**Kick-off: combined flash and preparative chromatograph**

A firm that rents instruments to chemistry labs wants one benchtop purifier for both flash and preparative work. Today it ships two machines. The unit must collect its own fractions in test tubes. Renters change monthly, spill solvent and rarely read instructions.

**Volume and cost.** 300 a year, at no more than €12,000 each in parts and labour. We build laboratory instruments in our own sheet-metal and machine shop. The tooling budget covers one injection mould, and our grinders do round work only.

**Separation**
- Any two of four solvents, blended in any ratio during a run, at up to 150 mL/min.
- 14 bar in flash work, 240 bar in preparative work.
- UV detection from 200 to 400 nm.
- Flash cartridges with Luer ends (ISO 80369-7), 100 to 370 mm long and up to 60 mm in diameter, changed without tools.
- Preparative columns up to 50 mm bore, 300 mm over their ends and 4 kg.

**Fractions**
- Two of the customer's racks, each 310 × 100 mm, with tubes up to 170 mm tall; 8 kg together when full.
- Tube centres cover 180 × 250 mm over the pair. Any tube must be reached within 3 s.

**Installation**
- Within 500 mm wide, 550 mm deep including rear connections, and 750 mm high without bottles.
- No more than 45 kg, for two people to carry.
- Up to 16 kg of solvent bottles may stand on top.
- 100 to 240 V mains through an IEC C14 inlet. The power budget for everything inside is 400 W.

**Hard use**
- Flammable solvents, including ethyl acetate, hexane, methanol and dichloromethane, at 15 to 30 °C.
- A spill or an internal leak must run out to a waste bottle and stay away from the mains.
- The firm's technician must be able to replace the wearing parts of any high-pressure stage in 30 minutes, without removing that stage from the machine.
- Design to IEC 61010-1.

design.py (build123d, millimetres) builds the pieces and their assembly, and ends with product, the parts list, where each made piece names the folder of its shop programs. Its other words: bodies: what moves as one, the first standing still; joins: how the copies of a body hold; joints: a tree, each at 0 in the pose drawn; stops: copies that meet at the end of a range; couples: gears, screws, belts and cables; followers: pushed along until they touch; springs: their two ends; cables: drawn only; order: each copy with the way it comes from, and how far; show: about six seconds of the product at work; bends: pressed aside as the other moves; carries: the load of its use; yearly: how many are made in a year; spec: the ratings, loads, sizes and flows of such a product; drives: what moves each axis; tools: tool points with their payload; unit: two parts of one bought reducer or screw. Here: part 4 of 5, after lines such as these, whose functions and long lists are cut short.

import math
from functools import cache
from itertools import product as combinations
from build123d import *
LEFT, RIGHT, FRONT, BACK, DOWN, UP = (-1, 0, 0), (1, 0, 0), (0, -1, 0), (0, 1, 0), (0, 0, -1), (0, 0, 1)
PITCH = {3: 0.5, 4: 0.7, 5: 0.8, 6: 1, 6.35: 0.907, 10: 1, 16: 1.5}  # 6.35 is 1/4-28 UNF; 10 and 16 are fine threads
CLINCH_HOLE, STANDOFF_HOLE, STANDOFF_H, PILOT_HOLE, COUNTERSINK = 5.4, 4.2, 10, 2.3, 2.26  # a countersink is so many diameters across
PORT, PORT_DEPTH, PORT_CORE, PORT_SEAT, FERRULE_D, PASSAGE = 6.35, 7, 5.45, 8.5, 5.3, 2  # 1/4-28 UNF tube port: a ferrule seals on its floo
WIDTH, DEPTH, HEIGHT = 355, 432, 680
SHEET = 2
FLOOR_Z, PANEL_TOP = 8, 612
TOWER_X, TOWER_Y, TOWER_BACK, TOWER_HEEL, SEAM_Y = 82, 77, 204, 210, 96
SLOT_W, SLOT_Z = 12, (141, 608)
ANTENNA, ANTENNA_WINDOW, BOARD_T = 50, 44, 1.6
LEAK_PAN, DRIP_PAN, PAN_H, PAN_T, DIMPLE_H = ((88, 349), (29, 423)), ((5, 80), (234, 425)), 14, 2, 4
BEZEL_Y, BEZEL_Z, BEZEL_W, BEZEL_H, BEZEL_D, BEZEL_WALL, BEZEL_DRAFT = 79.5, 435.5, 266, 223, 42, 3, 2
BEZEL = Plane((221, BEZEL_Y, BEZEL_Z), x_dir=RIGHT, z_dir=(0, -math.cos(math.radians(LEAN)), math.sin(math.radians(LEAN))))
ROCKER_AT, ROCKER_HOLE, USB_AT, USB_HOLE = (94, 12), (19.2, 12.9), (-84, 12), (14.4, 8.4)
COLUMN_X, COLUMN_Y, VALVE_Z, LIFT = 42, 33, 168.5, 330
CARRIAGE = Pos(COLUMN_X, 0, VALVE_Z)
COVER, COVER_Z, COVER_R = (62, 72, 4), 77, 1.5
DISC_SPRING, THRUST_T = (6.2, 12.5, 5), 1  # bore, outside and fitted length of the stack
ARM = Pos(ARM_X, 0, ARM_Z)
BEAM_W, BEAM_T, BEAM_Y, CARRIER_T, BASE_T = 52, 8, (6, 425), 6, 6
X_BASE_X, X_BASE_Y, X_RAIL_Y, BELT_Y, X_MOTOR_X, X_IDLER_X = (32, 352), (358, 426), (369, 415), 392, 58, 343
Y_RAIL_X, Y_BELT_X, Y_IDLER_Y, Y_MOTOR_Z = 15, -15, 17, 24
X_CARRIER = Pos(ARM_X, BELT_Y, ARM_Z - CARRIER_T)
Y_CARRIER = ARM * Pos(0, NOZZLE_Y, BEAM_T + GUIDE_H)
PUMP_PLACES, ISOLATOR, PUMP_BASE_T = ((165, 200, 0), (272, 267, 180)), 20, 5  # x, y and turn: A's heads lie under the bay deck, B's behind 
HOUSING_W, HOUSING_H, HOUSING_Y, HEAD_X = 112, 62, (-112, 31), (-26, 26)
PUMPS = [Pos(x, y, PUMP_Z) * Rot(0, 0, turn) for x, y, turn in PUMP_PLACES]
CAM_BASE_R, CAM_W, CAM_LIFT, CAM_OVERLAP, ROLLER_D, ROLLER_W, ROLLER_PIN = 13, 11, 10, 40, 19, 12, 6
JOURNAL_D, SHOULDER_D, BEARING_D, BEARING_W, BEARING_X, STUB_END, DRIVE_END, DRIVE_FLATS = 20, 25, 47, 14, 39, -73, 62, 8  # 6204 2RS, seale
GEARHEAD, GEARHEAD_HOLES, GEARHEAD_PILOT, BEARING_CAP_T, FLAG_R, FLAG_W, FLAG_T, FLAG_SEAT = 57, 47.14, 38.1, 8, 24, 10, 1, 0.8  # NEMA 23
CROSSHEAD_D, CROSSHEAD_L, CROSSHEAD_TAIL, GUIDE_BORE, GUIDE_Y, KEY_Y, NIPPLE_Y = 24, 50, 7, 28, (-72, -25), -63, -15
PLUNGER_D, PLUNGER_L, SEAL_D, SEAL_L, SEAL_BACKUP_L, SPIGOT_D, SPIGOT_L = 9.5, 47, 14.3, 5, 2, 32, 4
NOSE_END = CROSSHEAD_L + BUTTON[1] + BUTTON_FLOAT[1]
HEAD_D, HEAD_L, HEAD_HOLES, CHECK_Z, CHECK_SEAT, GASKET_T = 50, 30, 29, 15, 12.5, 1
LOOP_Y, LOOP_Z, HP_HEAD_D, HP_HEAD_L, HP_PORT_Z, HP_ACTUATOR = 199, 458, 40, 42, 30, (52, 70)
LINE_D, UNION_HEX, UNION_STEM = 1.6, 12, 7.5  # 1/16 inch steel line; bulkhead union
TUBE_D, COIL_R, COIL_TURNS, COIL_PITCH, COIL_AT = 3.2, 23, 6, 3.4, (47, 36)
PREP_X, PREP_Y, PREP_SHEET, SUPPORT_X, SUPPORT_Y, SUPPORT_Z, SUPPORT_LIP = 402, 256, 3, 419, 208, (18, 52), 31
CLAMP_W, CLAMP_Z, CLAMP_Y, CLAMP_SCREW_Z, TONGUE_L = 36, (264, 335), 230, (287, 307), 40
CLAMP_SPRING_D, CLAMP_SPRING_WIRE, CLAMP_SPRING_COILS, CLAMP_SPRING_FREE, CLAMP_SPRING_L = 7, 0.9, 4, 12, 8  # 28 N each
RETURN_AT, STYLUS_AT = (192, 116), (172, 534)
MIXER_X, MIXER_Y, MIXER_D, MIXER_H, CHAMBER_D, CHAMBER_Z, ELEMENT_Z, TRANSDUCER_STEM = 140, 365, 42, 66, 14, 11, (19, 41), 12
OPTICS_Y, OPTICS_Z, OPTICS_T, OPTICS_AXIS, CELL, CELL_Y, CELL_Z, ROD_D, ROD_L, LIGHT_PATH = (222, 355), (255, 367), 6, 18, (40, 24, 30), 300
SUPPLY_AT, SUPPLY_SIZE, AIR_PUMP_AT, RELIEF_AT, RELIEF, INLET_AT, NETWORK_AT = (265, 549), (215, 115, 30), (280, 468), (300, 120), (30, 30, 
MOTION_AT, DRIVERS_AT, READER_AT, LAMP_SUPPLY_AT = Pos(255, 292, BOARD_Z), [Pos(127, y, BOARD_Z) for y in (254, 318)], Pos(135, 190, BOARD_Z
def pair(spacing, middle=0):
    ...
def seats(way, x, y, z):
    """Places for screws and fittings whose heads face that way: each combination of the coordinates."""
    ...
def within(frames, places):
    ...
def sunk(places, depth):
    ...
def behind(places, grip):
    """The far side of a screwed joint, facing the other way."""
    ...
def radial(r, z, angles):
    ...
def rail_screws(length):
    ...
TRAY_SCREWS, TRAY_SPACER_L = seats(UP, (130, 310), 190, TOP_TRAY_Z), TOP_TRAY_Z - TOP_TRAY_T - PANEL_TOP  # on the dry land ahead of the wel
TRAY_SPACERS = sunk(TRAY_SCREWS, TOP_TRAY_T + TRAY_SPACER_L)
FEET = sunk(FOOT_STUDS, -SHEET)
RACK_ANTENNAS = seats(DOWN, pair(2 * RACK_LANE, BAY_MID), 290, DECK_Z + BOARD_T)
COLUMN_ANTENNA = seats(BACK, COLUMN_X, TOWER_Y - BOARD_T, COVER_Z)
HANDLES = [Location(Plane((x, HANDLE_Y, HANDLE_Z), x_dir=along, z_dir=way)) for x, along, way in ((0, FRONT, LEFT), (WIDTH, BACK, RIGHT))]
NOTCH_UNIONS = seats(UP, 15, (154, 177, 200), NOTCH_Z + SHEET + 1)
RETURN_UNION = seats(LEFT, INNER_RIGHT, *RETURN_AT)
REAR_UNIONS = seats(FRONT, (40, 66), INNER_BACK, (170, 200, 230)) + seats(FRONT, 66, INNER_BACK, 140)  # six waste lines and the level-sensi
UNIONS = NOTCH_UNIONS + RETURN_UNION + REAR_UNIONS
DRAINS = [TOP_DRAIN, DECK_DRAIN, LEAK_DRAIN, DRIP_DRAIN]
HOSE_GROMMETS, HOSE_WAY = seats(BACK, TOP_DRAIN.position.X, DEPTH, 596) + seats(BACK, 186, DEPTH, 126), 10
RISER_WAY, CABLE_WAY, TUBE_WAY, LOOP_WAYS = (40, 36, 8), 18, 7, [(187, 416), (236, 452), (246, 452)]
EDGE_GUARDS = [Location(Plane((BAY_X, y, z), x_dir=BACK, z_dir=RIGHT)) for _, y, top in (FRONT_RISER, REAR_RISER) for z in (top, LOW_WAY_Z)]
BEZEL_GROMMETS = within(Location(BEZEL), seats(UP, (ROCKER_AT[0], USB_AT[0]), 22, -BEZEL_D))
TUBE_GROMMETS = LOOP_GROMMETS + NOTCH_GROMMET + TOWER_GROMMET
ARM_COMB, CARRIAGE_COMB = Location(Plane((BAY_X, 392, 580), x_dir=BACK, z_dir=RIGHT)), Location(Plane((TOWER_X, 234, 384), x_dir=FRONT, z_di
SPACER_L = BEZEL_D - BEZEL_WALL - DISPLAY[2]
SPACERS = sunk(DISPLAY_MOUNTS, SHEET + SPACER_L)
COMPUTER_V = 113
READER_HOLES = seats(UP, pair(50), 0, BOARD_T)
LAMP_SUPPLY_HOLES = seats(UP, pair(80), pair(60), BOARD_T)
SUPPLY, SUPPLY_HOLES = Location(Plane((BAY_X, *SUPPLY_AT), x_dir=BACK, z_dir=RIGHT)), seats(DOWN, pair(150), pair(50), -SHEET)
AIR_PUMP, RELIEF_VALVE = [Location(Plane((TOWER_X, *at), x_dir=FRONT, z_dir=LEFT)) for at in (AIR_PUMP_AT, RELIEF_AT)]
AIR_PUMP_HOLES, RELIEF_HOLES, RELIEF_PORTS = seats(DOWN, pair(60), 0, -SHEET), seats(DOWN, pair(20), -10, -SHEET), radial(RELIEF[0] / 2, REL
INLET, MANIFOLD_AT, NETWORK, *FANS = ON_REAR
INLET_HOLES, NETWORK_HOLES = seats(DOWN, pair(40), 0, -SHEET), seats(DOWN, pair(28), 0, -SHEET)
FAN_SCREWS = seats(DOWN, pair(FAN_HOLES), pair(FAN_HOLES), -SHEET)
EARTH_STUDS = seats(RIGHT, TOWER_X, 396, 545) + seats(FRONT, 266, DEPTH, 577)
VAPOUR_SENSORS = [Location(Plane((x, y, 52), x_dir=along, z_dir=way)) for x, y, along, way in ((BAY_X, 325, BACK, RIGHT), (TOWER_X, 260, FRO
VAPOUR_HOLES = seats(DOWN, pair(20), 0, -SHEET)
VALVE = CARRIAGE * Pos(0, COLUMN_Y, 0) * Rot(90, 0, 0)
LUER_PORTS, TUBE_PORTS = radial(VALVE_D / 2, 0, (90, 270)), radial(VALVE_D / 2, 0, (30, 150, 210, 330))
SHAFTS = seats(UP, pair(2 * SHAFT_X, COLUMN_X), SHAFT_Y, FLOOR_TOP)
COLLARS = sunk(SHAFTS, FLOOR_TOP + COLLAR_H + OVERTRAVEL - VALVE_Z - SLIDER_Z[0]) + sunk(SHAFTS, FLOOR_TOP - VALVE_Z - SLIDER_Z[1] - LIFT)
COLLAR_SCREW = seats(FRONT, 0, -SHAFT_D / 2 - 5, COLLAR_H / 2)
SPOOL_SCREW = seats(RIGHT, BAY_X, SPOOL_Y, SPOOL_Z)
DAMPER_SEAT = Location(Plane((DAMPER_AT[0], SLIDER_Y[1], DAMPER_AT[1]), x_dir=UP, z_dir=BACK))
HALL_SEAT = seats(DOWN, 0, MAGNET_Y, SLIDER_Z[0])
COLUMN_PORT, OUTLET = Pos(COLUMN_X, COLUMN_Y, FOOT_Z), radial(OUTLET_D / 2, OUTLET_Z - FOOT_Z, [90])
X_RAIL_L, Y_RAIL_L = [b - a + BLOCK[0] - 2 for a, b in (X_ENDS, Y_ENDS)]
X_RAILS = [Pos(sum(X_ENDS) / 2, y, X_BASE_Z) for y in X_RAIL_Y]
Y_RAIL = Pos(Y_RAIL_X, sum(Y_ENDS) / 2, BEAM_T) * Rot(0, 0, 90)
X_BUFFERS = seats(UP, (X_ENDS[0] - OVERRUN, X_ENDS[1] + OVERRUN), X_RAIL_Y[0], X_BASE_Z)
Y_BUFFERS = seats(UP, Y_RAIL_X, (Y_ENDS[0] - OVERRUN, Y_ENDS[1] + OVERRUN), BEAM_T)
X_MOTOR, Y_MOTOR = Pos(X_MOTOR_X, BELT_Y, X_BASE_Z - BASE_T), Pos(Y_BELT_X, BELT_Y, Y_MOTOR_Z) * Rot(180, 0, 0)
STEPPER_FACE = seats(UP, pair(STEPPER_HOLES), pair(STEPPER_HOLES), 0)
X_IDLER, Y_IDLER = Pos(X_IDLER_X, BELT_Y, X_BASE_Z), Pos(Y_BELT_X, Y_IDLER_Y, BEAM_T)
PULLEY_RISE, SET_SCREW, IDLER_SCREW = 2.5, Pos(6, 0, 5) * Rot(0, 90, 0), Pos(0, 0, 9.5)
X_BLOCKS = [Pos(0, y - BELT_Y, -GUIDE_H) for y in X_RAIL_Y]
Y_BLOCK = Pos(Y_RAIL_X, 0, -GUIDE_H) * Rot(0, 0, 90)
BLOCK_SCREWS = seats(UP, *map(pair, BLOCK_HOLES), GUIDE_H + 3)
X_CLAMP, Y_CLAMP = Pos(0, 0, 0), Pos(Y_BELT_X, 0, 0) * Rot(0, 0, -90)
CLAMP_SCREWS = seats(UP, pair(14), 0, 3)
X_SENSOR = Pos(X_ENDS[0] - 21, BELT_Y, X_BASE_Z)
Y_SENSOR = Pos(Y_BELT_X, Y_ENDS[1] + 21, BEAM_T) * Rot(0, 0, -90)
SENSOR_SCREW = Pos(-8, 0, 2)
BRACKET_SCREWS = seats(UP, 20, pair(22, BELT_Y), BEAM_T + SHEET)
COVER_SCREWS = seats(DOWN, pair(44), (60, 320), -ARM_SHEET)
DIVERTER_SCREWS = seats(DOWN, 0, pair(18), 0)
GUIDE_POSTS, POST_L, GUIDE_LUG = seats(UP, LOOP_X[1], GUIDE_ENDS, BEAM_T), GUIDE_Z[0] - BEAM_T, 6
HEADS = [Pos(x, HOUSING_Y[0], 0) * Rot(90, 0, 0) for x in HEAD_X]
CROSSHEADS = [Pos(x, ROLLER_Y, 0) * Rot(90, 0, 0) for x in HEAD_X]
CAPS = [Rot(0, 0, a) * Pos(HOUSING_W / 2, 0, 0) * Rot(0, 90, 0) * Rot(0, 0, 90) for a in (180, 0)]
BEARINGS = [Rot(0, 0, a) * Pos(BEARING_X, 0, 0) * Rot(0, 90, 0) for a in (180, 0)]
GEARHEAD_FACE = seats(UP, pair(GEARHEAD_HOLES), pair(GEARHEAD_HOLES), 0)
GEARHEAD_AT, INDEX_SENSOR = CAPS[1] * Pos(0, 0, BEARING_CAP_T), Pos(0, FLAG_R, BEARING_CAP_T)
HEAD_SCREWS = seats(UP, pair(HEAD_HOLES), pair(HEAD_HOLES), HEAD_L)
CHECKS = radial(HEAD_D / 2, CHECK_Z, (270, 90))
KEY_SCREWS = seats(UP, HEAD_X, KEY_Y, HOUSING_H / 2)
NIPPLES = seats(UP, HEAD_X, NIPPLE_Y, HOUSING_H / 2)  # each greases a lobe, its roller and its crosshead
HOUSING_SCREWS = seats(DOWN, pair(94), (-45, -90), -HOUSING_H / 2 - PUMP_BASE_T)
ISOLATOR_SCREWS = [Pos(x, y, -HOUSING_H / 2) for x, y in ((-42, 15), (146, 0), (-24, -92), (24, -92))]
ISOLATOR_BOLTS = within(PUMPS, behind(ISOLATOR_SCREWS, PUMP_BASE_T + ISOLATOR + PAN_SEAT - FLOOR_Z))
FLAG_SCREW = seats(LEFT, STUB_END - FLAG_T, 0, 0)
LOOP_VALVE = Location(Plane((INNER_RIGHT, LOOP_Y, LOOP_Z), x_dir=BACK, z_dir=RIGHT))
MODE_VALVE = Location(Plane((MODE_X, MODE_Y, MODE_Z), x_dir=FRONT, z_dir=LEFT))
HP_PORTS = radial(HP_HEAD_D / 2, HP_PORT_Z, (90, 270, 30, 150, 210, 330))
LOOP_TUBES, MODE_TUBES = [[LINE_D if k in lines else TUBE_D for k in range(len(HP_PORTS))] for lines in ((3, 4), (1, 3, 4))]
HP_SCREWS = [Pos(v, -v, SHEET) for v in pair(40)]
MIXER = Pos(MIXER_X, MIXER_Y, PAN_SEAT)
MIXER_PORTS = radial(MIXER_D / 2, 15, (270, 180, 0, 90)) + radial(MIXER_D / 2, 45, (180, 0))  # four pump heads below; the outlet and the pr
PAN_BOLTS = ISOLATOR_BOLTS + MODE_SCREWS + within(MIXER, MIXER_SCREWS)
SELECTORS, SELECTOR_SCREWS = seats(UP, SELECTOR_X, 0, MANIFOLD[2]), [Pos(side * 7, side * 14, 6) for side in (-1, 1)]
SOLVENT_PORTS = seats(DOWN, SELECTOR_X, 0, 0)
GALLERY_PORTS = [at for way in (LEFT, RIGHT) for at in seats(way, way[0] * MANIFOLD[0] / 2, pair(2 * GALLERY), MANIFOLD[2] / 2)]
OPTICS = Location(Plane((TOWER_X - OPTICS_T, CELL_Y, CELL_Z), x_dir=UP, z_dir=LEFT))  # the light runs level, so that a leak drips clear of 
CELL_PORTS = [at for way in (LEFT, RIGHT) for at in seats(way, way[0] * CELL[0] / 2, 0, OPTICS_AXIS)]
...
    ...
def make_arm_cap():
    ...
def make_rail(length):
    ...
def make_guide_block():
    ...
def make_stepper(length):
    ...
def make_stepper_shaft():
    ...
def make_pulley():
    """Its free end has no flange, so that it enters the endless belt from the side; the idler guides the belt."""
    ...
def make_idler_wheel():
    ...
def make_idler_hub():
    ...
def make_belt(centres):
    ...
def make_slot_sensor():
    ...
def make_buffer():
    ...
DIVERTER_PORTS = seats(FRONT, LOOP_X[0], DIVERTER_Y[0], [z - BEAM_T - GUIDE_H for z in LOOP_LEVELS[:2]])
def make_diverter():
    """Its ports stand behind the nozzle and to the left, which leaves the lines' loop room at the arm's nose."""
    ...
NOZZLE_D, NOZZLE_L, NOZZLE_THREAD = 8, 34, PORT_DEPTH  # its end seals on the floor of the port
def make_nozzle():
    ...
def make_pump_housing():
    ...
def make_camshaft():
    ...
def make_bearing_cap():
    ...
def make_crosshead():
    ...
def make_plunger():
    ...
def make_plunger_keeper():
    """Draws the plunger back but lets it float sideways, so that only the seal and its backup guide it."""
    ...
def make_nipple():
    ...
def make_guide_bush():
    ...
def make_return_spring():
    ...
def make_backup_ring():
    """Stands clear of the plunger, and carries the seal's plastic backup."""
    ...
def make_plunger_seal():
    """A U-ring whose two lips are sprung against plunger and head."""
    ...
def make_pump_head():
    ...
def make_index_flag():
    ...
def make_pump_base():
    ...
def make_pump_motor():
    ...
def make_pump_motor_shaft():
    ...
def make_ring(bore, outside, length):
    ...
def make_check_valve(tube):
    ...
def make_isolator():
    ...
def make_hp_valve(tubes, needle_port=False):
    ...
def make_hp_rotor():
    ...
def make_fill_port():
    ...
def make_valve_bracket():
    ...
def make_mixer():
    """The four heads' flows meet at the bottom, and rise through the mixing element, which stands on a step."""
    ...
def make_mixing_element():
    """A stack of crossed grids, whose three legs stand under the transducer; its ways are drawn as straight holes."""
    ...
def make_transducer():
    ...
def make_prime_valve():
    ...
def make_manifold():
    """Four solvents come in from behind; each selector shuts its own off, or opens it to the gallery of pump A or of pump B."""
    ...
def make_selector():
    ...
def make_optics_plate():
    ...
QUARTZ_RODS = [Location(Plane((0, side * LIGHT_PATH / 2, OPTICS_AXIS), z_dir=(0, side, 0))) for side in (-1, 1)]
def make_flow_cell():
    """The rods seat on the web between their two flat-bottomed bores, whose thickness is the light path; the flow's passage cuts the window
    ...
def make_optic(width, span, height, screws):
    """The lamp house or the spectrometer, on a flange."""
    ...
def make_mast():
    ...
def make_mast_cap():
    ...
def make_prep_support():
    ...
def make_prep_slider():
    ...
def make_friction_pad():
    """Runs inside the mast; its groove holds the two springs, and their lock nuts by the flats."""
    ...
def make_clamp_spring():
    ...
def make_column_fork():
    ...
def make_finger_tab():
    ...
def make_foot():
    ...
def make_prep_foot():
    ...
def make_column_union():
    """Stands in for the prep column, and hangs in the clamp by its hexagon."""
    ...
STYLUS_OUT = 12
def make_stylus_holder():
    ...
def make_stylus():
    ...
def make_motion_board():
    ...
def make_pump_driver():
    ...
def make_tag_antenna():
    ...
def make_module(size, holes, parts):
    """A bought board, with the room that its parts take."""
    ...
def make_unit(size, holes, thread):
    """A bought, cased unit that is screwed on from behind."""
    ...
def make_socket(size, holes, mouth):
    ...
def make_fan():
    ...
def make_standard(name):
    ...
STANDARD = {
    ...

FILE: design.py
    "Y rail screw": ("ISO4762 M3x8", within(ARM * Y_RAIL, rail_screws(Y_RAIL_L))),
    "Y motor screw": ("ISO7380 M3x6", within(ARM * Y_MOTOR, sunk(STEPPER_FACE, -SHEET))),
    "Y set screw": ("ISO4026 M3x4", [ARM * Y_MOTOR * SET_SCREW]),
    "Y idler screw": ("ISO4762 M3x16", [ARM * Y_IDLER * IDLER_SCREW]),
    "Y sensor screw": ("ISO7380 M3x6", [ARM * Y_SENSOR * SENSOR_SCREW]),
    "Motor bracket screw": ("ISO4762 M3x8", within(ARM, BRACKET_SCREWS)),
    "Arm cover screw": ("ISO7380 M3x6", within(ARM, COVER_SCREWS)),
    "Line guide screw": ("ISO4762 M3x12", within(ARM, sunk(GUIDE_POSTS, -POST_L - GUIDE_LUG))),
    "Y block screw": ("ISO4762 M3x6", within(Y_CARRIER * Y_BLOCK, BLOCK_SCREWS)),
    "Y clamp screw": ("TAPPING 2.9x9.5", within(Y_CARRIER * Y_CLAMP, CLAMP_SCREWS)),
    "Diverter screw": ("ISO4762 M3x10", within(Y_CARRIER, DIVERTER_SCREWS)),
    "Roller pin": ("ISO2338 6x22", within(within(PUMPS, CROSSHEADS), radial(-11, 0, [0]))),
    "Key screw": ("ISO4026 M5x25", within(PUMPS, sunk(KEY_SCREWS, -4))),
    "Key nut": ("ISO4035 M5", within(PUMPS, KEY_SCREWS)),
    "Head screw": ("ISO4762 M5x40", within(within(PUMPS, HEADS), HEAD_SCREWS)),
    "Cap screw": ("ISO4762 M5x16", within(within(PUMPS, CAPS[:1]), sunk(GEARHEAD_FACE, -BEARING_CAP_T))),
    "Gearhead screw": ("ISO4762 M5x25", within(within(PUMPS, [GEARHEAD_AT]), sunk(GEARHEAD_FACE, -6))),
    "Index sensor screw": ("ISO7380 M3x6", within(PUMPS, [CAPS[0] * INDEX_SENSOR * SENSOR_SCREW])),
    "Flag screw": ("ISO7380 M4x8", within(PUMPS, FLAG_SCREW)),
    "Housing screw": ("ISO4762 M5x16", within(PUMPS, HOUSING_SCREWS)),
    "Isolator screw": ("ISO10642 M5x10", within(PUMPS, ISOLATOR_SCREWS)),
    "Isolator bolt": ("ISO7380 M5x14", ISOLATOR_BOLTS),
    "Mast screw": ("ISO7380 M4x8", MAST_SCREWS),
    "Mast cap screw": ("ISO10642 M3x8", MAST_CAP_SCREWS),
    "Support screw": ("ISO7380 M4x6", SUPPORT_SCREWS),
    "Lower fork screw": ("ISO4762 M3x12", within(FORKS[0], FORK_SCREWS)),
    "Upper fork screw": ("ISO4762 M3x12", within(FORKS[1], FORK_SCREWS)),
    "Tab screw": ("ISO7380 M3x5", TAB_SCREW),
    "Friction screw": ("ISO7380 M4x25", FRICTION_SCREWS),
    "Friction nut": ("ISO10511 M4", sunk(CLAMP_SPRINGS, -CLAMP_SPRING_L)),
}


def standard(name):
    code, places = STANDARD[name]
    return placed(make_standard(code), places)


def placed(piece, places):
    return [at * piece for at in places]


HERE = Location()
ALL_HEADS, ALL_CROSSHEADS = within(PUMPS, HEADS), within(PUMPS, CROSSHEADS)
NOTCH_NUTS, RETURN_NUTS, REAR_NUTS = [[union * port for port in UNION_PORTS for union in unions] for unions in (NOTCH_UNIONS, RETURN_UNION, REAR_UNIONS)]
MANIFOLD_NUTS, CELL_NUTS, ROD_NUTS = within(MANIFOLD_AT, SOLVENT_PORTS + GALLERY_PORTS), within(OPTICS, CELL_PORTS), within(OPTICS, ROD_PORTS)
LOOP_NUTS, MODE_NUTS, MIXER_NUTS = within(LOOP_VALVE, HP_PORTS), within(MODE_VALVE, HP_PORTS), within(MIXER, MIXER_PORTS[:-1])
VALVE_NUTS, CAP_PORT, OUTLET_NUT = within(VALVE, [TUBE_PORTS[k] for k in (0, 2, 3)]), VALVE * TUBE_PORTS[1], within(COLUMN_PORT, OUTLET)
RELIEF_NUTS, DIVERTER_NUTS = within(RELIEF_VALVE, RELIEF_PORTS), within(Y_CARRIER, DIVERTER_PORTS)
TUBE_NUTS = ROD_NUTS + DIVERTER_NUTS + CELL_NUTS + OUTLET_NUT + NOTCH_NUTS + REAR_NUTS + MANIFOLD_NUTS + RELIEF_NUTS
LINE_NUTS = [at for at, tube in zip(LOOP_NUTS + MODE_NUTS, LOOP_TUBES + MODE_TUBES) if tube == LINE_D] + MIXER_NUTS
STEEL_NUTS = [at for at in LOOP_NUTS + MODE_NUTS if at not in LINE_NUTS]
INLET_CHECKS, OUTLET_CHECKS = [within(ALL_HEADS, [port]) for port in CHECKS]
GASKETS = sunk(within(ALL_HEADS, CHECKS), CHECK_SEAT)
BRUSH_AT = Pos(COLUMN_X, TOWER_Y + SHEET, sum(SLOT_Z) / 2)
OPTICS_GAP = ROD_L + 0.5

if __name__ == "__main__":
    assembly = Compound(children=[
        HERE * make_floor(),  # Floor-1
        HERE * make_inner_wall(),  # Inner wall-1
        HERE * make_right_wall(),  # Right wall-1
        HERE * make_bay_wall(),  # Bay wall-1
        HERE * make_collector_shelf(),  # Collector shelf-1
        HERE * make_deck_rail(),  # Deck rail-1
        HERE * make_head_shelf(),  # Head shelf-1
        HERE * make_notch_box(),  # Notch box-1
        HERE * make_tower(),  # Tower-1
        BRUSH_AT * make_brush_strip(),  # Right brush-1
        BRUSH_AT * make_brush_strip(side=-1),  # Left brush-1
        HERE * make_left_panel(),  # Left panel-1
        HERE * make_rear_panel(),  # Rear panel-1
        HERE * make_hatch(),  # Hatch-1
        HERE * make_top_deck(),  # Top deck-1
        HERE * make_bay_deck(),  # Bay deck-1
        HERE * make_cheek(),  # Cheek-1
        HERE * make_fascia(),  # Fascia-1
        HERE * make_trim_plate(),  # Trim plate-1
        HERE * make_top_tray(),  # Top tray-1
        HERE * make_rack_tray(),  # Rack tray-1
        HERE * make_leak_pan(),  # Leak pan-1
        HERE * make_drip_pan(),  # Drip pan-1
        *placed(make_ring(5.3, 10, DIMPLE_H), behind(PAN_BOLTS, SHEET)),  # Pan spacer
        *placed(make_spacer(4, TRAY_SPACER_L), TRAY_SPACERS),  # Tray spacer
        *placed(make_drain(), DRAINS),  # Drain
        *placed(make_handle(), HANDLES),  # Handle
        *placed(make_foot(), FEET),  # Foot
        *placed(make_grommet(*RISER_WAY), EDGE_GUARDS),  # Edge guard
        *placed(make_grommet(HOSE_WAY), HOSE_GROMMETS),  # Hose grommet
        *placed(make_grommet(CABLE_WAY), BEZEL_GROMMETS),  # Cable grommet
        *placed(make_grommet(TUBE_WAY), TUBE_GROMMETS),  # Tube grommet
        *placed(make_union(), UNIONS),  # Union
        ARM_COMB * make_arm_comb(),  # Arm comb-1
        CARRIAGE_COMB * make_carriage_comb(),  # Carriage comb-1
        *placed(make_tube_nut(TUBE_D), TUBE_NUTS),  # Tube nut
        *placed(make_tube_nut(LINE_D), RETURN_NUTS),  # Return nut
        *placed(make_steel_nut(TUBE_D), STEEL_NUTS),  # Steel nut
        *placed(make_steel_nut(LINE_D), LINE_NUTS),  # Line nut
        Location(BEZEL) * make_bezel(),  # Bezel-1
        Location(BEZEL) * make_display(),  # Touchscreen-1
        *placed(make_spacer(4, SPACER_L), within(Location(BEZEL), SPACERS)),  # Display spacer
        Location(BEZEL) * Pos(*ROCKER_AT) * make_rocker(),  # Rocker switch-1
        Location(BEZEL) * Pos(*USB_AT) * make_usb_socket(),  # USB socket-1
        HERE * make_column_foot(),  # Column foot-1

        COLUMN_PORT * make_column_port(),  # Column port-1
        COLUMN_PORT * make_bypass_tube(),  # Bypass tube-1
        Pos(COLUMN_X, TOWER_Y, COVER_Z) * Rot(90, 0, 0) * make_antenna_cover(),  # Antenna cover-1
        HERE * make_liner(),  # Liner-1
        *placed(make_guide_shaft(), SHAFTS),  # Guide shaft
        HERE * make_guide_head(),  # Guide head-1
        *placed(make_bumper(), COLLARS),  # Bumper
        *placed(make_spring_spool(), sunk(SPOOL_SCREW, SHEET)),  # Spring spool
        CARRIAGE * make_slider(),  # Slider-1
        *placed(make_slide_bush(), within(CARRIAGE, BUSHES)),  # Slide bush
        CARRIAGE * DAMPER_SEAT * make_damper(),  # Damper-1
        CARRIAGE * DAMPER_SEAT * make_damper_pinion(),  # Damper pinion-1
        HERE * make_damper_rack(),  # Damper rack-1
        CARRIAGE * HALL_SEAT[0] * make_hall_switch(),  # Hall switch-1
        CARRIAGE * make_carriage_plate(),  # Carriage plate-1
        CARRIAGE * make_cartridge_shelf(),  # Cartridge shelf-1
        VALVE * make_valve_body(),  # Valve body-1
        VALVE * make_valve_sleeve(),  # Valve sleeve-1
        VALVE * make_valve_plug(),  # Valve plug-1
        VALVE * Pos(0, 0, PLUG_BACK - THRUST_T) * make_ring(*DISC_SPRING[:2], THRUST_T),  # Thrust washer-1
        VALVE * Pos(0, 0, SPRING_SEAT) * make_ring(*DISC_SPRING),  # Disc spring-1
        VALVE * make_valve_stem(),  # Valve stem-1
        VALVE * Pos(0, 0, GEARMOTOR_Z) * make_valve_gearmotor(),  # Valve gearmotor-1
        VALVE * Pos(0, 0, GEARMOTOR_Z) * make_valve_gearmotor_shaft(),  # Valve gearmotor shaft-1
        VALVE * LUER_PORTS[0] * make_luer_fitting(male=False),  # Sample port-1
        VALVE * LUER_PORTS[1] * make_luer_fitting(male=True),  # Luer tip-1
        *placed(make_tube_nut(TUBE_D), VALVE_NUTS),  # Valve nut
        CAP_PORT * make_tube_nut(),  # Port plug-1
        RELIEF_VALVE * make_relief_valve(),  # Relief valve-1
        HERE * make_collector_base(),  # Collector base-1
        *placed(make_rail(X_RAIL_L), X_RAILS),  # X rail
        *placed(make_guide_block(), within(X_CARRIER, X_BLOCKS)),  # X block
        X_MOTOR * make_stepper(48),  # X motor-1
        X_MOTOR * make_stepper_shaft(),  # X motor shaft-1
        *placed(make_pulley(), [X_MOTOR, ARM * Y_MOTOR]),  # Pulley
        *placed(make_idler_wheel(), [X_IDLER, ARM * Y_IDLER]),  # Idler wheel
        *placed(make_idler_hub(), [X_IDLER, ARM * Y_IDLER]),  # Idler hub
        X_IDLER * make_belt(X_IDLER_X - X_MOTOR_X),  # X belt-1
        *placed(make_belt_clamp(), [X_CARRIER * X_CLAMP, Y_CARRIER * Y_CLAMP]),  # Belt clamp
        *placed(make_slot_sensor(), [X_SENSOR, ARM * Y_SENSOR]),  # Home sensor
        *placed(make_buffer(), X_BUFFERS + within(ARM, Y_BUFFERS)),  # Buffer
        X_CARRIER * make_x_carriage(),  # X carriage-1
        ARM * make_beam(),  # Beam-1
        ARM * Y_RAIL * make_rail(Y_RAIL_L),  # Y rail-1
        Y_CARRIER * Y_BLOCK * make_guide_block(),  # Y block-1
        ARM * make_motor_bracket(),  # Motor bracket-1
        *placed(make_spacer(3, POST_L), within(ARM, GUIDE_POSTS)),  # Guide post
        ARM * make_line_guide(),  # Line guide-1
        ARM * Y_MOTOR * Rot(0, 0, 180) * make_stepper(34),  # Y motor-1
        ARM * Y_MOTOR * make_stepper_shaft(),  # Y motor shaft-1
        ARM * Y_IDLER * Rot(0, 0, -90) * make_belt(BELT_Y - Y_IDLER_Y),  # Y belt-1
        ARM * make_arm_cover(),  # Arm cover-1
        ARM * CAP_AT * make_arm_cap(),  # Arm cap-1
        Y_CARRIER * make_y_carriage(),  # Y carriage-1
        Y_CARRIER * make_diverter(),  # Diverter-1
        Y_CARRIER * Pos(0, 0, CARRIER_T) * make_nozzle(),  # Nozzle-1
        *placed(make_pump_base(), PUMPS),  # Pump base
        *placed(make_isolator(), within(PUMPS, sunk(ISOLATOR_SCREWS, PUMP_BASE_T))),  # Isolator
        *placed(make_pump_housing(), PUMPS),  # Pump housing
        *placed(make_camshaft(), within(PUMPS, [Rot(0, 90, 0)])),  # Camshaft
        *placed(make_ring(JOURNAL_D, 28.6, BEARING_W), within(PUMPS, BEARINGS)),  # Bearing inner ring
        *placed(make_ring(29.2, BEARING_D, BEARING_W), within(PUMPS, BEARINGS)),  # Bearing outer ring
        *placed(make_bearing_cap(), within(PUMPS, CAPS)),  # Bearing cap
        *placed(make_pump_motor(), within(PUMPS, [GEARHEAD_AT])),  # Pump motor
        *placed(make_pump_motor_shaft(), within(PUMPS, [GEARHEAD_AT])),  # Pump motor shaft
        *placed(make_index_flag(), within(PUMPS, [Pos(STUB_END, 0, 0) * Rot(0, 90, 0) * Rot(0, 0, 90)])),  # Index flag
        *placed(make_slot_sensor(), within(PUMPS, [CAPS[0] * INDEX_SENSOR])),  # Index sensor
        *placed(make_guide_bush(), sunk(ALL_HEADS, GUIDE_Y[1] - HOUSING_Y[0])),  # Guide bush
        *placed(make_crosshead(), ALL_CROSSHEADS),  # Crosshead
        *placed(make_ring(ROLLER_PIN, ROLLER_D, ROLLER_W), within(ALL_CROSSHEADS, radial(-ROLLER_W / 2, 0, [0]))),  # Cam roller
        *placed(make_plunger(), sunk(ALL_CROSSHEADS, -CROSSHEAD_L)),  # Plunger
        *placed(make_plunger_keeper(), sunk(ALL_CROSSHEADS, -NOSE_END)),  # Plunger keeper
        *placed(make_return_spring(), sunk(ALL_CROSSHEADS, -CROSSHEAD_L)),  # Return spring
        *placed(make_backup_ring(), sunk(ALL_HEADS, 2 * SPIGOT_L)),  # Backup ring
        *placed(make_ring(PLUNGER_D + 0.06, SEAL_D - 0.05, SEAL_BACKUP_L), sunk(ALL_HEADS, SPIGOT_L)),  # Seal backup
        *placed(make_plunger_seal(), sunk(ALL_HEADS, SPIGOT_L - SEAL_BACKUP_L)),  # Plunger seal
        *placed(make_pump_head(), ALL_HEADS),  # Pump head
        *placed(make_ring(3, 8.8, GASKET_T), GASKETS),  # Check gasket
        *placed(make_check_valve(TUBE_D), INLET_CHECKS),  # Inlet check valve
        *placed(make_check_valve(LINE_D), OUTLET_CHECKS),  # Check valve
        *placed(make_nipple(), within(PUMPS, NIPPLES)),  # Grease nipple
        LOOP_VALVE * make_hp_valve(LOOP_TUBES, needle_port=True),  # Injector-1
        LOOP_VALVE * make_hp_rotor(),  # Injector rotor-1
        MODE_VALVE * make_hp_valve(MODE_TUBES),  # Six-port valve-1
        MODE_VALVE * make_hp_rotor(),  # Six-port rotor-1
        LOOP_VALVE * Pos(0, 0, HP_HEAD_L) * make_fill_port(),  # Fill port-1
        HERE * make_valve_bracket(),  # Valve bracket-1
        MIXER * make_mixer(),  # Mixer-1
        MIXER * make_mixing_element(),  # Mixing element-1
        MIXER * Pos(0, 0, MIXER_H) * make_transducer(),  # Pressure transducer-1
        MIXER * MIXER_PORTS[-1] * make_prime_valve(),  # Prime valve-1
        MANIFOLD_AT * make_manifold(),  # Manifold-1
        *placed(make_selector(), within(MANIFOLD_AT, SELECTORS)),  # Solvent selector
        HERE * make_optics_plate(),  # Optics plate-1
        OPTICS * make_flow_cell(),  # Flow cell-1
        *placed(make_ring(0, ROD_D, ROD_L), within(OPTICS, QUARTZ_RODS)),  # Quartz rod
        OPTICS * make_optic(44, (OPTICS_GAP, 66), 44, LAMP_SCREWS),  # Lamp house-1
        OPTICS * make_optic(64, (-76, -OPTICS_GAP), 34, SPECTROMETER_SCREWS),  # Spectrometer-1
        HERE * make_mast(),  # Mast-1
        HERE * make_mast_cap(),  # Mast cap-1
        HERE * make_prep_support(),  # Prep support-1
        *placed(make_prep_foot(), PREP_FOOT),  # Prep foot
        Pos(PREP_X, PREP_Y, CLAMP_Z[1]) * make_column_union(),  # Column union-1
        *placed(make_column_fork(), FORKS),  # Column fork
        HERE * make_prep_slider(),  # Prep slider-1
        HERE * make_friction_pad(),  # Friction pad-1
        *placed(make_clamp_spring(), CLAMP_SPRINGS),  # Clamp spring
        HERE * make_finger_tab(),  # Finger tab-1
        Pos(WIDTH, *STYLUS_AT) * make_stylus_holder(),  # Stylus holder-1
        Pos(WIDTH, *STYLUS_AT) * Pos(STYLUS_OUT, 0, 11) * make_stylus(),  # Stylus-1
        MOTION_AT * make_motion_board(),  # Motion board-1
        *placed(make_pump_driver(), DRIVERS_AT),  # Pump driver
        *placed(make_tag_antenna(), RACK_ANTENNAS + COLUMN_ANTENNA),  # Tag antenna
        READER_AT * make_module((60, 36), READER_HOLES, (40, 30, 6)),  # Tag reader-1
        Location(BEZEL) * Pos(0, COMPUTER_V, -BEZEL_D - STANDOFF_H) * Rot(180, 0, 0) * make_module((146, 102), seats(UP, pair(136), pair(92), BOARD_T), (122, 84, 14)),  # Computer board-1
        SUPPLY * make_unit(SUPPLY_SIZE, SUPPLY_HOLES, 4),  # Power supply-1
        LAMP_SUPPLY_AT * make_module((90, 66), LAMP_SUPPLY_HOLES, (70, 50, 16)),  # Lamp supply-1
        AIR_PUMP * make_unit((90, 44, 40), AIR_PUMP_HOLES, 4),  # Air pump-1
        *placed(make_unit((32, 24, 14), VAPOUR_HOLES, 3), VAPOUR_SENSORS),  # Vapour sensor
        INLET * make_socket((31, 44, 45), INLET_HOLES, (24, 16)),  # Mains inlet-1
        NETWORK * make_socket((19, 18, 28), NETWORK_HOLES, (12, 9)),  # Network socket-1
        *placed(make_fan(), FANS),  # Fan
        *placed(make_ring(4.3, 8, 0.5), sunk(EARTH_STUDS, -SHEET)),  # Earth washer
        *standard("Floor nut"),  # Floor nut
        *standard("Right wall nut"),  # Right wall nut
        *standard("Bay wall nut"),  # Bay wall nut
        *standard("Deck rail nut"),  # Deck rail nut
        *standard("Tower nut"),  # Tower nut
        *standard("Top deck nut"),  # Top deck nut
        *standard("Rear panel nut"),  # Rear panel nut
        *standard("Valve bracket nut"),  # Valve bracket nut
        *standard("Standoff"),  # Standoff
        *standard("Earth stud"),  # Earth stud
        *standard("Earth nut"),  # Earth nut
        *standard("Comb stud"),  # Comb stud
        *standard("Comb nut"),  # Comb nut
        *standard("Rack stud"),  # Rack stud
        *standard("Rack nut"),  # Rack nut
        *standard("Union nut"),  # Union nut
        *standard("Foot stud"),  # Foot stud
        *standard("Left panel screw"),  # Left panel screw
        *standard("Right wall screw"),  # Right wall screw
        *standard("Rear panel screw"),  # Rear panel screw
        *standard("Hatch screw"),  # Hatch screw
        *standard("Sealing washer"),  # Sealing washer
        *standard("Top tray screw"),  # Top tray screw
        *standard("Deck screw"),  # Deck screw
        *standard("Tower screw"),  # Tower screw
        *standard("Fascia screw"),  # Fascia screw
        *standard("Cheek screw"),  # Cheek screw
        *standard("Optics plate screw"),  # Optics plate screw
        *standard("Optics screw"),  # Optics screw
        *standard("Flow cell screw"),  # Flow cell screw
        *standard("Spacer screw"),  # Spacer screw
        *standard("Display screw"),  # Display screw
        *standard("Board screw"),  # Board screw
        *standard("Computer screw"),  # Computer screw
        *standard("Supply screw"),  # Supply screw
        *standard("Relief valve screw"),  # Relief valve screw
        *standard("Vapour sensor screw"),  # Vapour sensor screw
        *standard("Air pump screw"),  # Air pump screw
        *standard("Socket screw"),  # Socket screw
        *standard("Fan screw"),  # Fan screw
        *standard("Manifold screw"),  # Manifold screw
        *standard("Selector screw"),  # Selector screw
        *standard("Loop valve screw"),  # Loop valve screw
        *standard("Mode valve screw"),  # Mode valve screw
        *standard("Valve bracket screw"),  # Valve bracket screw
        *standard("Mixer screw"),  # Mixer screw
        *standard("Column foot screw"),  # Column foot screw
        *standard("Column port screw"),  # Column port screw
        *standard("Shaft foot screw"),  # Shaft foot screw
        *standard("Shaft head screw"),  # Shaft head screw
        *standard("Collar set screw"),  # Collar set screw
        *standard("Guide head screw"),  # Guide head screw
        *standard("Spool screw"),  # Spool screw
        *standard("Tape screw"),  # Tape screw
        *standard("Gearmotor screw"),  # Gearmotor screw
        *standard("Damper screw"),  # Damper screw
        *standard("Hall switch nut"),  # Hall switch nut
        *standard("Home magnet"),  # Home magnet
        *standard("Stem set screw"),  # Stem set screw
        *standard("Valve body screw"),  # Valve body screw
        *standard("Carriage plate screw"),  # Carriage plate screw
        *standard("Shelf screw"),  # Shelf screw
        *standard("Collector base screw"),  # Collector base screw
        *standard("X rail screw"),  # X rail screw
        *standard("X motor screw"),  # X motor screw
        *standard("X set screw"),  # X set screw
        *standard("X idler screw"),  # X idler screw
        *standard("X sensor screw"),  # X sensor screw
        *standard("X block screw"),  # X block screw
        *standard("X clamp screw"),  # X clamp screw
        *standard("Beam pin"),  # Beam pin
        *standard("Beam screw"),  # Beam screw
        *standard("Y rail screw"),  # Y rail screw
        *standard("Y motor screw"),  # Y motor screw
        *standard("Y set screw"),  # Y set screw
        *standard("Y idler screw"),  # Y idler screw
        *standard("Y sensor screw"),  # Y sensor screw
        *standard("Motor bracket screw"),  # Motor bracket screw
        *standard("Arm cover screw"),  # Arm cover screw
        *standard("Line guide screw"),  # Line guide screw
        *standard("Y block screw"),  # Y block screw
        *standard("Y clamp screw"),  # Y clamp screw
        *standard("Diverter screw"),  # Diverter screw
        *standard("Roller pin"),  # Roller pin
        *standard("Key screw"),  # Key screw
        *standard("Key nut"),  # Key nut
        *standard("Head screw"),  # Head screw
        *standard("Cap screw"),  # Cap screw
        *standard("Gearhead screw"),  # Gearhead screw
        *standard("Index sensor screw"),  # Index sensor screw
        *standard("Flag screw"),  # Flag screw
        *standard("Housing screw"),  # Housing screw
        *standard("Isolator screw"),  # Isolator screw
        *standard("Isolator bolt"),  # Isolator bolt
        *standard("Mast screw"),  # Mast screw
        *standard("Mast cap screw"),  # Mast cap screw
        *standard("Support screw"),  # Support screw
        *standard("Lower fork screw"),  # Lower fork screw
        *standard("Upper fork screw"),  # Upper fork screw
        *standard("Tab screw"),  # Tab screw
        *standard("Friction screw"),  # Friction screw
        *standard("Friction nut"),  # Friction nut
    ])


# What each piece is
BLACK, PALE, WHITE, CREAM, BARE, ANODISED = "#232326 paint", "#dcdde0 plastic", "#f0f0f2 plastic", "#e8dcae plastic", "aluminium", "#232326 plastic"
SHEET_ALU, BAR_ALU, STAINLESS, ACETAL = "aluminium 5052-H32", "aluminium 6061-T6", "stainless steel 316", "acetal (POM)"
PEEK = "PPS-GF40"
MADE = [
    (SHEET_ALU, BLACK, "Floor, Inner wall, Right wall, Bay wall, Collector shelf, Deck rail, Head shelf, Notch box, Tower, Left panel, Rear panel, Top deck, Bay deck, Cheek, Arm cover, Hatch"),
    (SHEET_ALU, BARE, "Motor bracket, Valve bracket, Index flag, Pump base, Optics plate"),
    (SHEET_ALU, BLACK, "Mast cap"),
    (BAR_ALU, BLACK, "Fascia"),
    (BAR_ALU, ANODISED, "Slider, Carriage plate, Cartridge shelf, Beam, Column fork, Collector base, X carriage, Y carriage, Guide head, Valve body"),
    (BAR_ALU, BARE, "Pump housing, Bearing cap"),
    ("aluminium 6063-T6", BLACK, "Mast"),
    ("steel DC01", BLACK, "Prep support, Prep slider"),
    ("stainless steel 304", "stainless steel", "Trim plate, Finger tab"),
    (STAINLESS, "stainless steel", "Column port, Bypass tube, Valve plug, Pump head, Backup ring, Mixer, Flow cell, Nozzle, Plunger keeper"),
    ("hardened shaft steel", "blackened steel", "Guide shaft"),
    ("case-hardening steel 16MnCr5", "steel", "Camshaft"),
    ("alloy steel 42CrMo4", "steel", "Crosshead, Valve stem"),
    ("spring steel", "steel", "Return spring, Clamp spring"),
    ("phosphor bronze", "bronze", "Guide bush"),
    ("PP V0", PALE, "Bezel"),  # it encloses the mains switch
    ("HDPE", PALE, "Top tray"),
    ("ABS", WHITE, "Antenna cover, Liner"),
    ("ABS", "#f3f0dc plastic", "Arm cap"),
    ("HDPE", WHITE, "Rack tray, Leak pan, Drip pan"),
    (ACETAL, WHITE, "Column foot, Friction pad, Line guide"),
    (PEEK, CREAM, "Valve sleeve, Manifold"),
    ("PA12", "#2a2a2e plastic", "Belt clamp, Arm comb, Carriage comb"),
    ("FR4", "green plastic", "Motion board, Pump driver, Tag antenna"),
]


def thread(d, places, start, end, male=False):
    """Threads of a bought part, along the z of each place."""
    return [{"male": male, "d": d, "pitch": PITCH[d], "from": (at * Pos(0, 0, start)).position, "to": (at * Pos(0, 0, end)).position} for at in places]


def spacer(d, length):
    return bought(f"hexagon spacer M{d} x {length:g}, male and female", "brass", "brass C360", threads=thread(d, [HERE], 0, -6, True) + thread(d, [HERE], length, length - 9))


def bought(name, finish, material=None, grams=None, threads=None):
    return {key: value for key, value in dict(bought=name, finish=finish, material=material, grams=grams, threads=threads).items() if value}


STEEL, DARK = "stainless steel", "black plastic"
PORT_STEM = thread(PORT, [HERE], 0, 0.5 - PORT_DEPTH, True)
X_STEPPER, Y_STEPPER = "stepper motor NEMA 17 x 48, 1.5 A, 0.44 N m", "stepper motor NEMA 17 x 34, 1 A, 0.22 N m"
X_GUIDE, Y_GUIDE, IDLER = "linear guide MGN9H x 241", "linear guide MGN9H x 318", "idler pulley GT2 20 teeth with ball bearing"
GEARMOTOR, PUMP_MOTOR = "gear motor 24 V 12 W, 50:1, with two-channel optical encoder", "sealed brushless gear motor 24 V 150 W 3500 rpm, 25:1 planetary, with encoder and double-flat shaft"
SIX_PORT = "six-port valve 345 bar with geared actuator 24 V 20 W and position sensors"
INJECTOR = "front-loading sample injector 345 bar, six ports and needle port, with geared actuator 24 V 20 W and position sensors"
DAMPER_SET = "one-way rotary damper 0.6 N m at 50 rpm with pinion and rack set, module 1, 30 teeth"
HP_THREADS = thread(PORT, HP_PORTS, 0, -PORT_DEPTH) + thread(4, HP_SCREWS, -SHEET, -SHEET - 8)
CHECK_STEM = thread(10, [HERE], 0, -10, True)
# The cam rollers, the spring's spool, the fans and the rocker move in use, but each is drawn as one piece
BOUGHT = {
    "Handle": bought("recessed snap-in handle 98 x 37", DARK, "PA6"),
    "Foot": bought("rubber foot 24 x 8 with M4 insert", "black rubber", "rubber", threads=thread(4, [HERE], 0, FLOOR_Z)),
    "Prep foot": bought("rubber foot 36 x 18 with M6 stud", "black rubber", "rubber", threads=thread(6, [HERE], 0, -8, True)),
    "Union": bought("bulkhead union 1/4-28", STEEL, STAINLESS, threads=thread(10, [HERE], 0, -UNION_STEM, True) + thread(PORT, UNION_PORTS, 0, -PORT_DEPTH)),
    "Column union": bought("compression union 1/16 inch", STEEL, STAINLESS),
    "Tube nut": bought("flangeless nut 1/4-28 with ferrule for 1/8 inch", CREAM, PEEK, threads=PORT_STEM),
    "Valve nut": bought("flangeless nut 1/4-28 with ferrule for 1/8 inch", CREAM, PEEK, threads=PORT_STEM),
    "Port plug": bought("blind plug 1/4-28, flat bottom", CREAM, PEEK, threads=PORT_STEM),
    "Return nut": bought("flangeless nut 1/4-28 with ferrule for 1/16 inch", CREAM, PEEK, threads=PORT_STEM),
    "Steel nut": bought("compression nut 1/4-28 with cone ferrule for 1/8 inch", STEEL, STAINLESS, threads=PORT_STEM),
    "Line nut": bought("compression nut 1/4-28 with cone ferrule for 1/16 inch", STEEL, STAINLESS, threads=PORT_STEM),
    "Sample port": bought("fitting, female Luer to 1/4-28", STEEL, STAINLESS, threads=PORT_STEM),
    "Luer tip": bought("fitting, male Luer to 1/4-28", STEEL, STAINLESS, threads=PORT_STEM),
    "Fill port": bought("fill port, female Luer to 1/4-28", STEEL, STAINLESS, threads=PORT_STEM),
    "Touchscreen": bought("touchscreen 10.4 inch, 12 V 8 W", "#7f8288 plastic", "glass", 620, thread(4, SPACERS, 0, -8)),
    "Display spacer": spacer(4, SPACER_L),
    "Tray spacer": spacer(4, TRAY_SPACER_L),
    "Guide post": spacer(3, POST_L),
    "Pan spacer": bought("spacer 5.3 x 10 x 4", BARE, BAR_ALU),
    "Drain": bought("push-in drain elbow, FKM, for a hole of 10, with hose socket", "black rubber", "rubber"),
    **{f"{side} brush": bought(f"self-adhesive brush strip, {side.lower()}, 467 long", DARK, "PA6", 10) | {"flexible": True} for side in ("Left", "Right")},
    "Edge guard": bought("rubber grommet for an opening 40 x 36", "black rubber", "rubber"),
    "Hose grommet": bought("rubber grommet for a hole of 10", "black rubber", "rubber"),
    "Cable grommet": bought("rubber grommet for a hole of 18", "black rubber", "rubber"),
    "Tube grommet": bought("rubber grommet for a hole of 7", "black rubber", "rubber"),
    "Rocker switch": bought("snap-in double-pole rocker switch 250 V 10 A", "#b5391f plastic", "PA6"),
    "USB socket": bought("snap-in USB A socket with lead", DARK, "PA6"),
    "Bumper": bought("shaft collar 12 with rubber faces", DARK, BAR_ALU, threads=thread(4, COLLAR_SCREW, 0, -5)),
    "Spring spool": bought("constant-force spring 30 N on a spool with ball-bearing stub", STEEL, "stainless steel 304", 80, thread(4, [HERE], 0, -8)),
    "Slide bush": bought("polymer sleeve bearing 12 x 14 x 15", "#d8c06a plastic", ACETAL),
    "Damper": bought(DAMPER_SET, DARK, "PC"),
    "Damper pinion": bought(DAMPER_SET, WHITE, ACETAL),
    "Damper rack": bought(DAMPER_SET, WHITE, ACETAL),
    "Hall switch": bought("threaded Hall switch M5, 5 V, with lead", STEEL, "stainless steel 304", threads=thread(5, [HERE], 8, -10, True)),
    "Disc spring": bought("stack of 8 disc springs DIN 2093 C 12.5, free length 6.4", STEEL, "spring steel"),
    "Thrust washer": bought("PTFE-faced thrust washer 6.2 x 12.5 x 1", "bronze", "phosphor bronze"),
    "Relief valve": bought("relief valve 17 bar with through port, 1/4-28", CREAM, PEEK, threads=thread(PORT, RELIEF_PORTS, 0, -PORT_DEPTH) + thread(3, RELIEF_HOLES, -SHEET, -SHEET - 7)),
    "Valve gearmotor": bought(GEARMOTOR, "steel", "steel DC01", 210),
    "Valve gearmotor shaft": bought(GEARMOTOR, "steel", "steel C45"),
    "X rail": bought(X_GUIDE, STEEL, "stainless steel 420"),
    "X block": bought(X_GUIDE, STEEL, "stainless steel 420", threads=thread(3, BLOCK_SCREWS, -3, -7)),
    "Y rail": bought(Y_GUIDE, STEEL, "stainless steel 420"),
    "Y block": bought(Y_GUIDE, STEEL, "stainless steel 420", threads=thread(3, BLOCK_SCREWS, -3, -7)),
    "X motor": bought(X_STEPPER, DARK, "steel DC01", 360, thread(3, STEPPER_FACE, 0, -5)),
    "X motor shaft": bought(X_STEPPER, "steel", "steel C45"),
    "Y motor": bought(Y_STEPPER, DARK, "steel DC01", 230, thread(3, STEPPER_FACE, 0, -5)),
    "Y motor shaft": bought(Y_STEPPER, "steel", "steel C45"),
    "Pulley": bought("timing pulley GT2 20 teeth, one flange, bore 5", BARE, BAR_ALU, threads=thread(3, [SET_SCREW], 2, -3.5)),
    "Idler wheel": bought(IDLER, BARE, BAR_ALU),
    "Idler hub": bought(IDLER, "steel", "bearing steel 100Cr6"),
    "X belt": bought("timing belt GT2 x 6, 610 long", "black rubber", "rubber"),
    "Y belt": bought("timing belt GT2 x 6, 790 long", "black rubber", "rubber"),
    "Home sensor": bought("slotted optical sensor 5 V", DARK, "PC"),
    "Index sensor": bought("slotted optical sensor 5 V", DARK, "PC"),
    "Buffer": bought("rubber buffer 8 x 9 with M3 stud", "black rubber", "rubber", threads=thread(3, [HERE], 0, -5, True)),
    "Diverter": bought("three-way solenoid valve 24 V 4 W, stainless body with earth lead", STEEL, STAINLESS, 85,
                       thread(3, DIVERTER_SCREWS, -CARRIER_T, -CARRIER_T - 5) + thread(PORT, [HERE], CARRIER_T, CARRIER_T + PORT_DEPTH) + thread(PORT, DIVERTER_PORTS, 0, -PORT_DEPTH)),
    "Isolator": bought("rubber isolator 20 x 20, M5", "black rubber", "rubber", threads=thread(5, [HERE, *behind([HERE], ISOLATOR)], 0, -7)),
    "Bearing inner ring": {"bought": "BEARING 6204"},
    "Bearing outer ring": {"bought": "BEARING 6204"},
    "Pump motor": bought(PUMP_MOTOR, DARK, "steel DC01", 1500),
    "Pump motor shaft": bought(PUMP_MOTOR, "steel", "alloy steel 42CrMo4"),
    "Cam roller": bought("sealed full-complement needle track roller NATV6-PP", "steel", "bearing steel 100Cr6"),
    "Plunger": bought("zirconia plunger 9.5 x 47 with bonded steel button 12 x 8", "white plastic", "ceramic", 23),
    "Seal backup": bought("PEEK backup ring for a seal 9.5 x 14.3, 2 thick", CREAM, PEEK),
    "Grease nipple": bought("grease nipple DIN 71412 A M6", "zinc steel", "free-cutting steel 11SMnPb30", threads=thread(6, [HERE], 0, -5.5, True)),
    "Plunger seal": bought("spring-energised PTFE seal 9.5 x 14.3 x 5", DARK, "PTFE") | {"flexible": True},
    "Check gasket": bought("PEEK gasket 3 x 8.8 x 1", CREAM, PEEK),
    "Inlet check valve": bought("ruby ball inlet check valve M10 x 1, opens toward its thread, with fitting for 1/8 inch", STEEL, STAINLESS, threads=CHECK_STEM),
    "Check valve": bought("ruby ball outlet check valve M10 x 1, opens away from its thread, with fitting for 1/16 inch", STEEL, STAINLESS, threads=CHECK_STEM),
    "Injector": bought(INJECTOR, STEEL, STAINLESS, 820, HP_THREADS + thread(PORT, [HERE], HP_HEAD_L, HP_HEAD_L - PORT_DEPTH)),
    "Injector rotor": bought(INJECTOR, STEEL, STAINLESS),
    "Six-port valve": bought(SIX_PORT, STEEL, STAINLESS, 820, HP_THREADS),
    "Six-port rotor": bought(SIX_PORT, STEEL, STAINLESS),
    "Mixing element": bought("static mixing element 14 x 22", STEEL, STAINLESS),
    "Pressure transducer": bought("pressure transducer 350 bar, 5 V, M16 x 1.5 with seal ring", STEEL, STAINLESS, 80, thread(16, [HERE], 0, -TRANSDUCER_STEM, True)),
    "Prime valve": bought("solenoid purge valve 345 bar, 24 V 6 W", STEEL, STAINLESS, 60, PORT_STEM),
    "Solvent selector": bought("manifold-mount twin solenoid valve, both normally closed, 24 V 4 W, PTFE, with seals", DARK, "PTFE", 45),
    "Quartz rod": bought("polished quartz rod 1/8 inch x 22", "clear", "glass"),
    "Lamp house": bought("deuterium lamp in its housing, 30 W", BARE, BAR_ALU, 220),
    "Spectrometer": bought("photodiode array spectrometer 200 to 400 nm, 5 V", DARK, BAR_ALU, 270),
    "Stylus holder": bought("self-adhesive stylus holder", DARK, "ABS"),
    "Stylus": bought("touchscreen stylus", DARK, "ABS"),
    "Tag reader": bought("RFID reader module 13.56 MHz, three channels, 5 V", "green plastic", "FR4", 15),
    "Computer board": bought("3.5 inch single-board computer, 24 V 15 W", "green plastic", "FR4", 220),
    "Power supply": bought("enclosed power supply 100-240 V to 24 V 400 W", BARE, SHEET_ALU, 820, thread(4, SUPPLY_HOLES, -SHEET, -SHEET - 7)),
    "Lamp supply": bought("deuterium lamp supply 24 V 35 W", BARE, SHEET_ALU, 150),
    "Air pump": bought("brushless diaphragm air pump with level-sensing manifold, 24 V 5 W", DARK, "PA6", 230, thread(4, AIR_PUMP_HOLES, -SHEET, -SHEET - 7)),
    "Vapour sensor": bought("solvent vapour sensor 5 V", DARK, "PA6", threads=thread(3, VAPOUR_HOLES, -SHEET, -SHEET - 7)),
    "Mains inlet": bought("IEC C14 inlet with filter and fuse 6.3 A", DARK, "PA6", 70, thread(3, INLET_HOLES, -SHEET, -SHEET - 6)),
    "Earth washer": bought("toothed lock washer DIN 6797 M4", "zinc steel", "spring steel"),
    "Network socket": bought("RJ45 panel coupler", DARK, "PA6", threads=thread(3, NETWORK_HOLES, -SHEET, -SHEET - 6)),
    "Fan": bought("fan 80 x 25, 24 V 2 W, with threaded inserts", DARK, "PBT-GF30", 75, thread(4, FAN_SCREWS, -SHEET, -SHEET - 8)),
}
PIECES = {name: {"folder": name.lower().replace(" ", "_"), "material": material, "finish": finish} for material, finish, names in MADE for name in names.split(", ")}
PIECES |= BOUGHT | {name: {"bought": code} for name, (code, _) in STANDARD.items()}
PIECES["Nozzle"]["threads"] = thread(PORT, [HERE], NOZZLE_THREAD, 0, True)


def copies(name, numbers=None):
    """Copies of a piece by their numbers; all of a standard part's if none are given."""
    return [f"{name}-{k}" for k in numbers or range(1, len(STANDARD[name][1]) + 1)]

def named(text):
    """Copies from a list in words: a bare name is its first copy, or all copies of a standard part."""
    names = [name.strip() for name in text.split(",")]
    return [copy for name in names for copy in ([name] if name[-1].isdigit() else copies(name) if name in STANDARD else [f"{name}-1"])]


def share(count, k):
    """The numbers of the kth lot of so many copies."""
    return range(count * k + 1, count * (k + 1) + 1)


BODIES = {
    "frame": named("Floor"),
    "arm": named("X carriage, X block-1, X block-2, X block screw, Belt clamp-1, X clamp screw, Beam pin, Beam, Beam screw, Y rail, Y rail screw, Buffer-3, Buffer-4, Home sensor-2, Y sensor screw, "
                 "Idler hub-2, Y idler screw, Y belt, Motor bracket, Motor bracket screw, Y motor, Y motor screw, Arm cover, Arm cap, Arm cover screw, Guide post-1, Guide post-2, Line guide, Line guide screw"),
    "nozzle": named("Y carriage, Y block, Y block screw, Belt clamp-2, Y clamp screw, Diverter, Diverter screw, Nozzle, Tube nut-3, Tube nut-4"),
    "x pulley": named("X motor shaft, Pulley-1, X set screw"),
    "y pulley": named("Y motor shaft, Pulley-2, Y set screw"),
    "x idler": named("Idler wheel-1"),
    "y idler": named("Idler wheel-2"),
    "carriage": named("Slider, Carriage plate, Carriage plate screw, Cartridge shelf, Shelf screw, Valve body, Valve sleeve, Valve body screw, Valve gearmotor, Gearmotor screw, Tape screw, Sample port, Luer tip, "
                      "Port plug, Disc spring, Thrust washer, Hall switch, Hall switch nut, Damper, Damper screw") + copies("Slide bush", share(4, 0)) + copies("Valve nut", share(3, 0)),
    "pinion": named("Damper pinion"),
    "plug": named("Valve plug, Valve stem, Stem set screw, Home magnet, Valve gearmotor shaft"),
    "loop rotor": named("Injector rotor"),
    "mode rotor": named("Six-port rotor"),
    "prep clamp": named("Prep slider, Friction pad, Friction nut, Friction screw, Clamp spring-1, Clamp spring-2, Column fork-2, Upper fork screw, Finger tab, Tab screw, Column union"),
    **{f"camshaft {p}": [f"{name}-{k + 1}" for name in ("Camshaft", "Pump motor shaft", "Index flag", "Flag screw")] + copies("Bearing inner ring", share(2, k)) for k, p in enumerate("AB")},
    **{f"plunger {k}": [f"{name}-{k}" for name in ("Crosshead", "Cam roller", "Roller pin", "Plunger", "Plunger keeper")] for k in share(4, 0)},
}

# The chassis is spot welded through its flanges; the notch box is tacked to the floor.
WELDS = [("Floor", "Notch box"), ("Floor", "Inner wall"), ("Floor", "Right wall"), *combinations(("Deck rail", "Bay wall", "Collector shelf", "Head shelf"), ("Inner wall", "Right wall")), ("Bay wall", "Collector shelf")]
CLINCHED = ("Floor", "Right wall", "Bay wall", "Deck rail", "Tower", "Top deck", "Rear panel", "Valve bracket")
JOINS = [[f"{a}-1", f"{b}-1", "weld"] for a, b in WELDS]
JOINS += [[nut, f"{sheet}-1", "press"] for sheet in CLINCHED for nut in copies(f"{sheet} nut")]
JOINS += [[standoff, "Head shelf-1", "press"] for standoff in copies("Standoff")]
JOINS += [[stud, "Inner wall-1", "press"] for stud in named("Comb stud, Rack stud, Earth stud-1")]
JOINS += [[stud, "Floor-1", "press"] for stud in copies("Foot stud")]
JOINS += [[drain, tray, "snap"] for drain, tray in zip(copies("Drain", share(4, 0)), named("Top tray, Bay deck, Leak pan, Drip pan"))]
JOINS += [[bush, "Slider-1", "press"] for bush in copies("Slide bush", share(4, 0))]
JOINS += [[pin, "X carriage-1", "press"] for pin in copies("Beam pin")]
JOINS += [[grommet, f"{sheet}-1", "snap"] for sheet, grommets in {"Inner wall": copies("Edge guard", share(4, 0)), "Rear panel": copies("Hose grommet", (1, 2)),
          "Head shelf": copies("Cable grommet", (1, 2)), "Right wall": copies("Tube grommet", share(3, 0)), "Notch box": ["Tube grommet-4"], "Tower": ["Tube grommet-5"]}.items() for grommet in grommets]
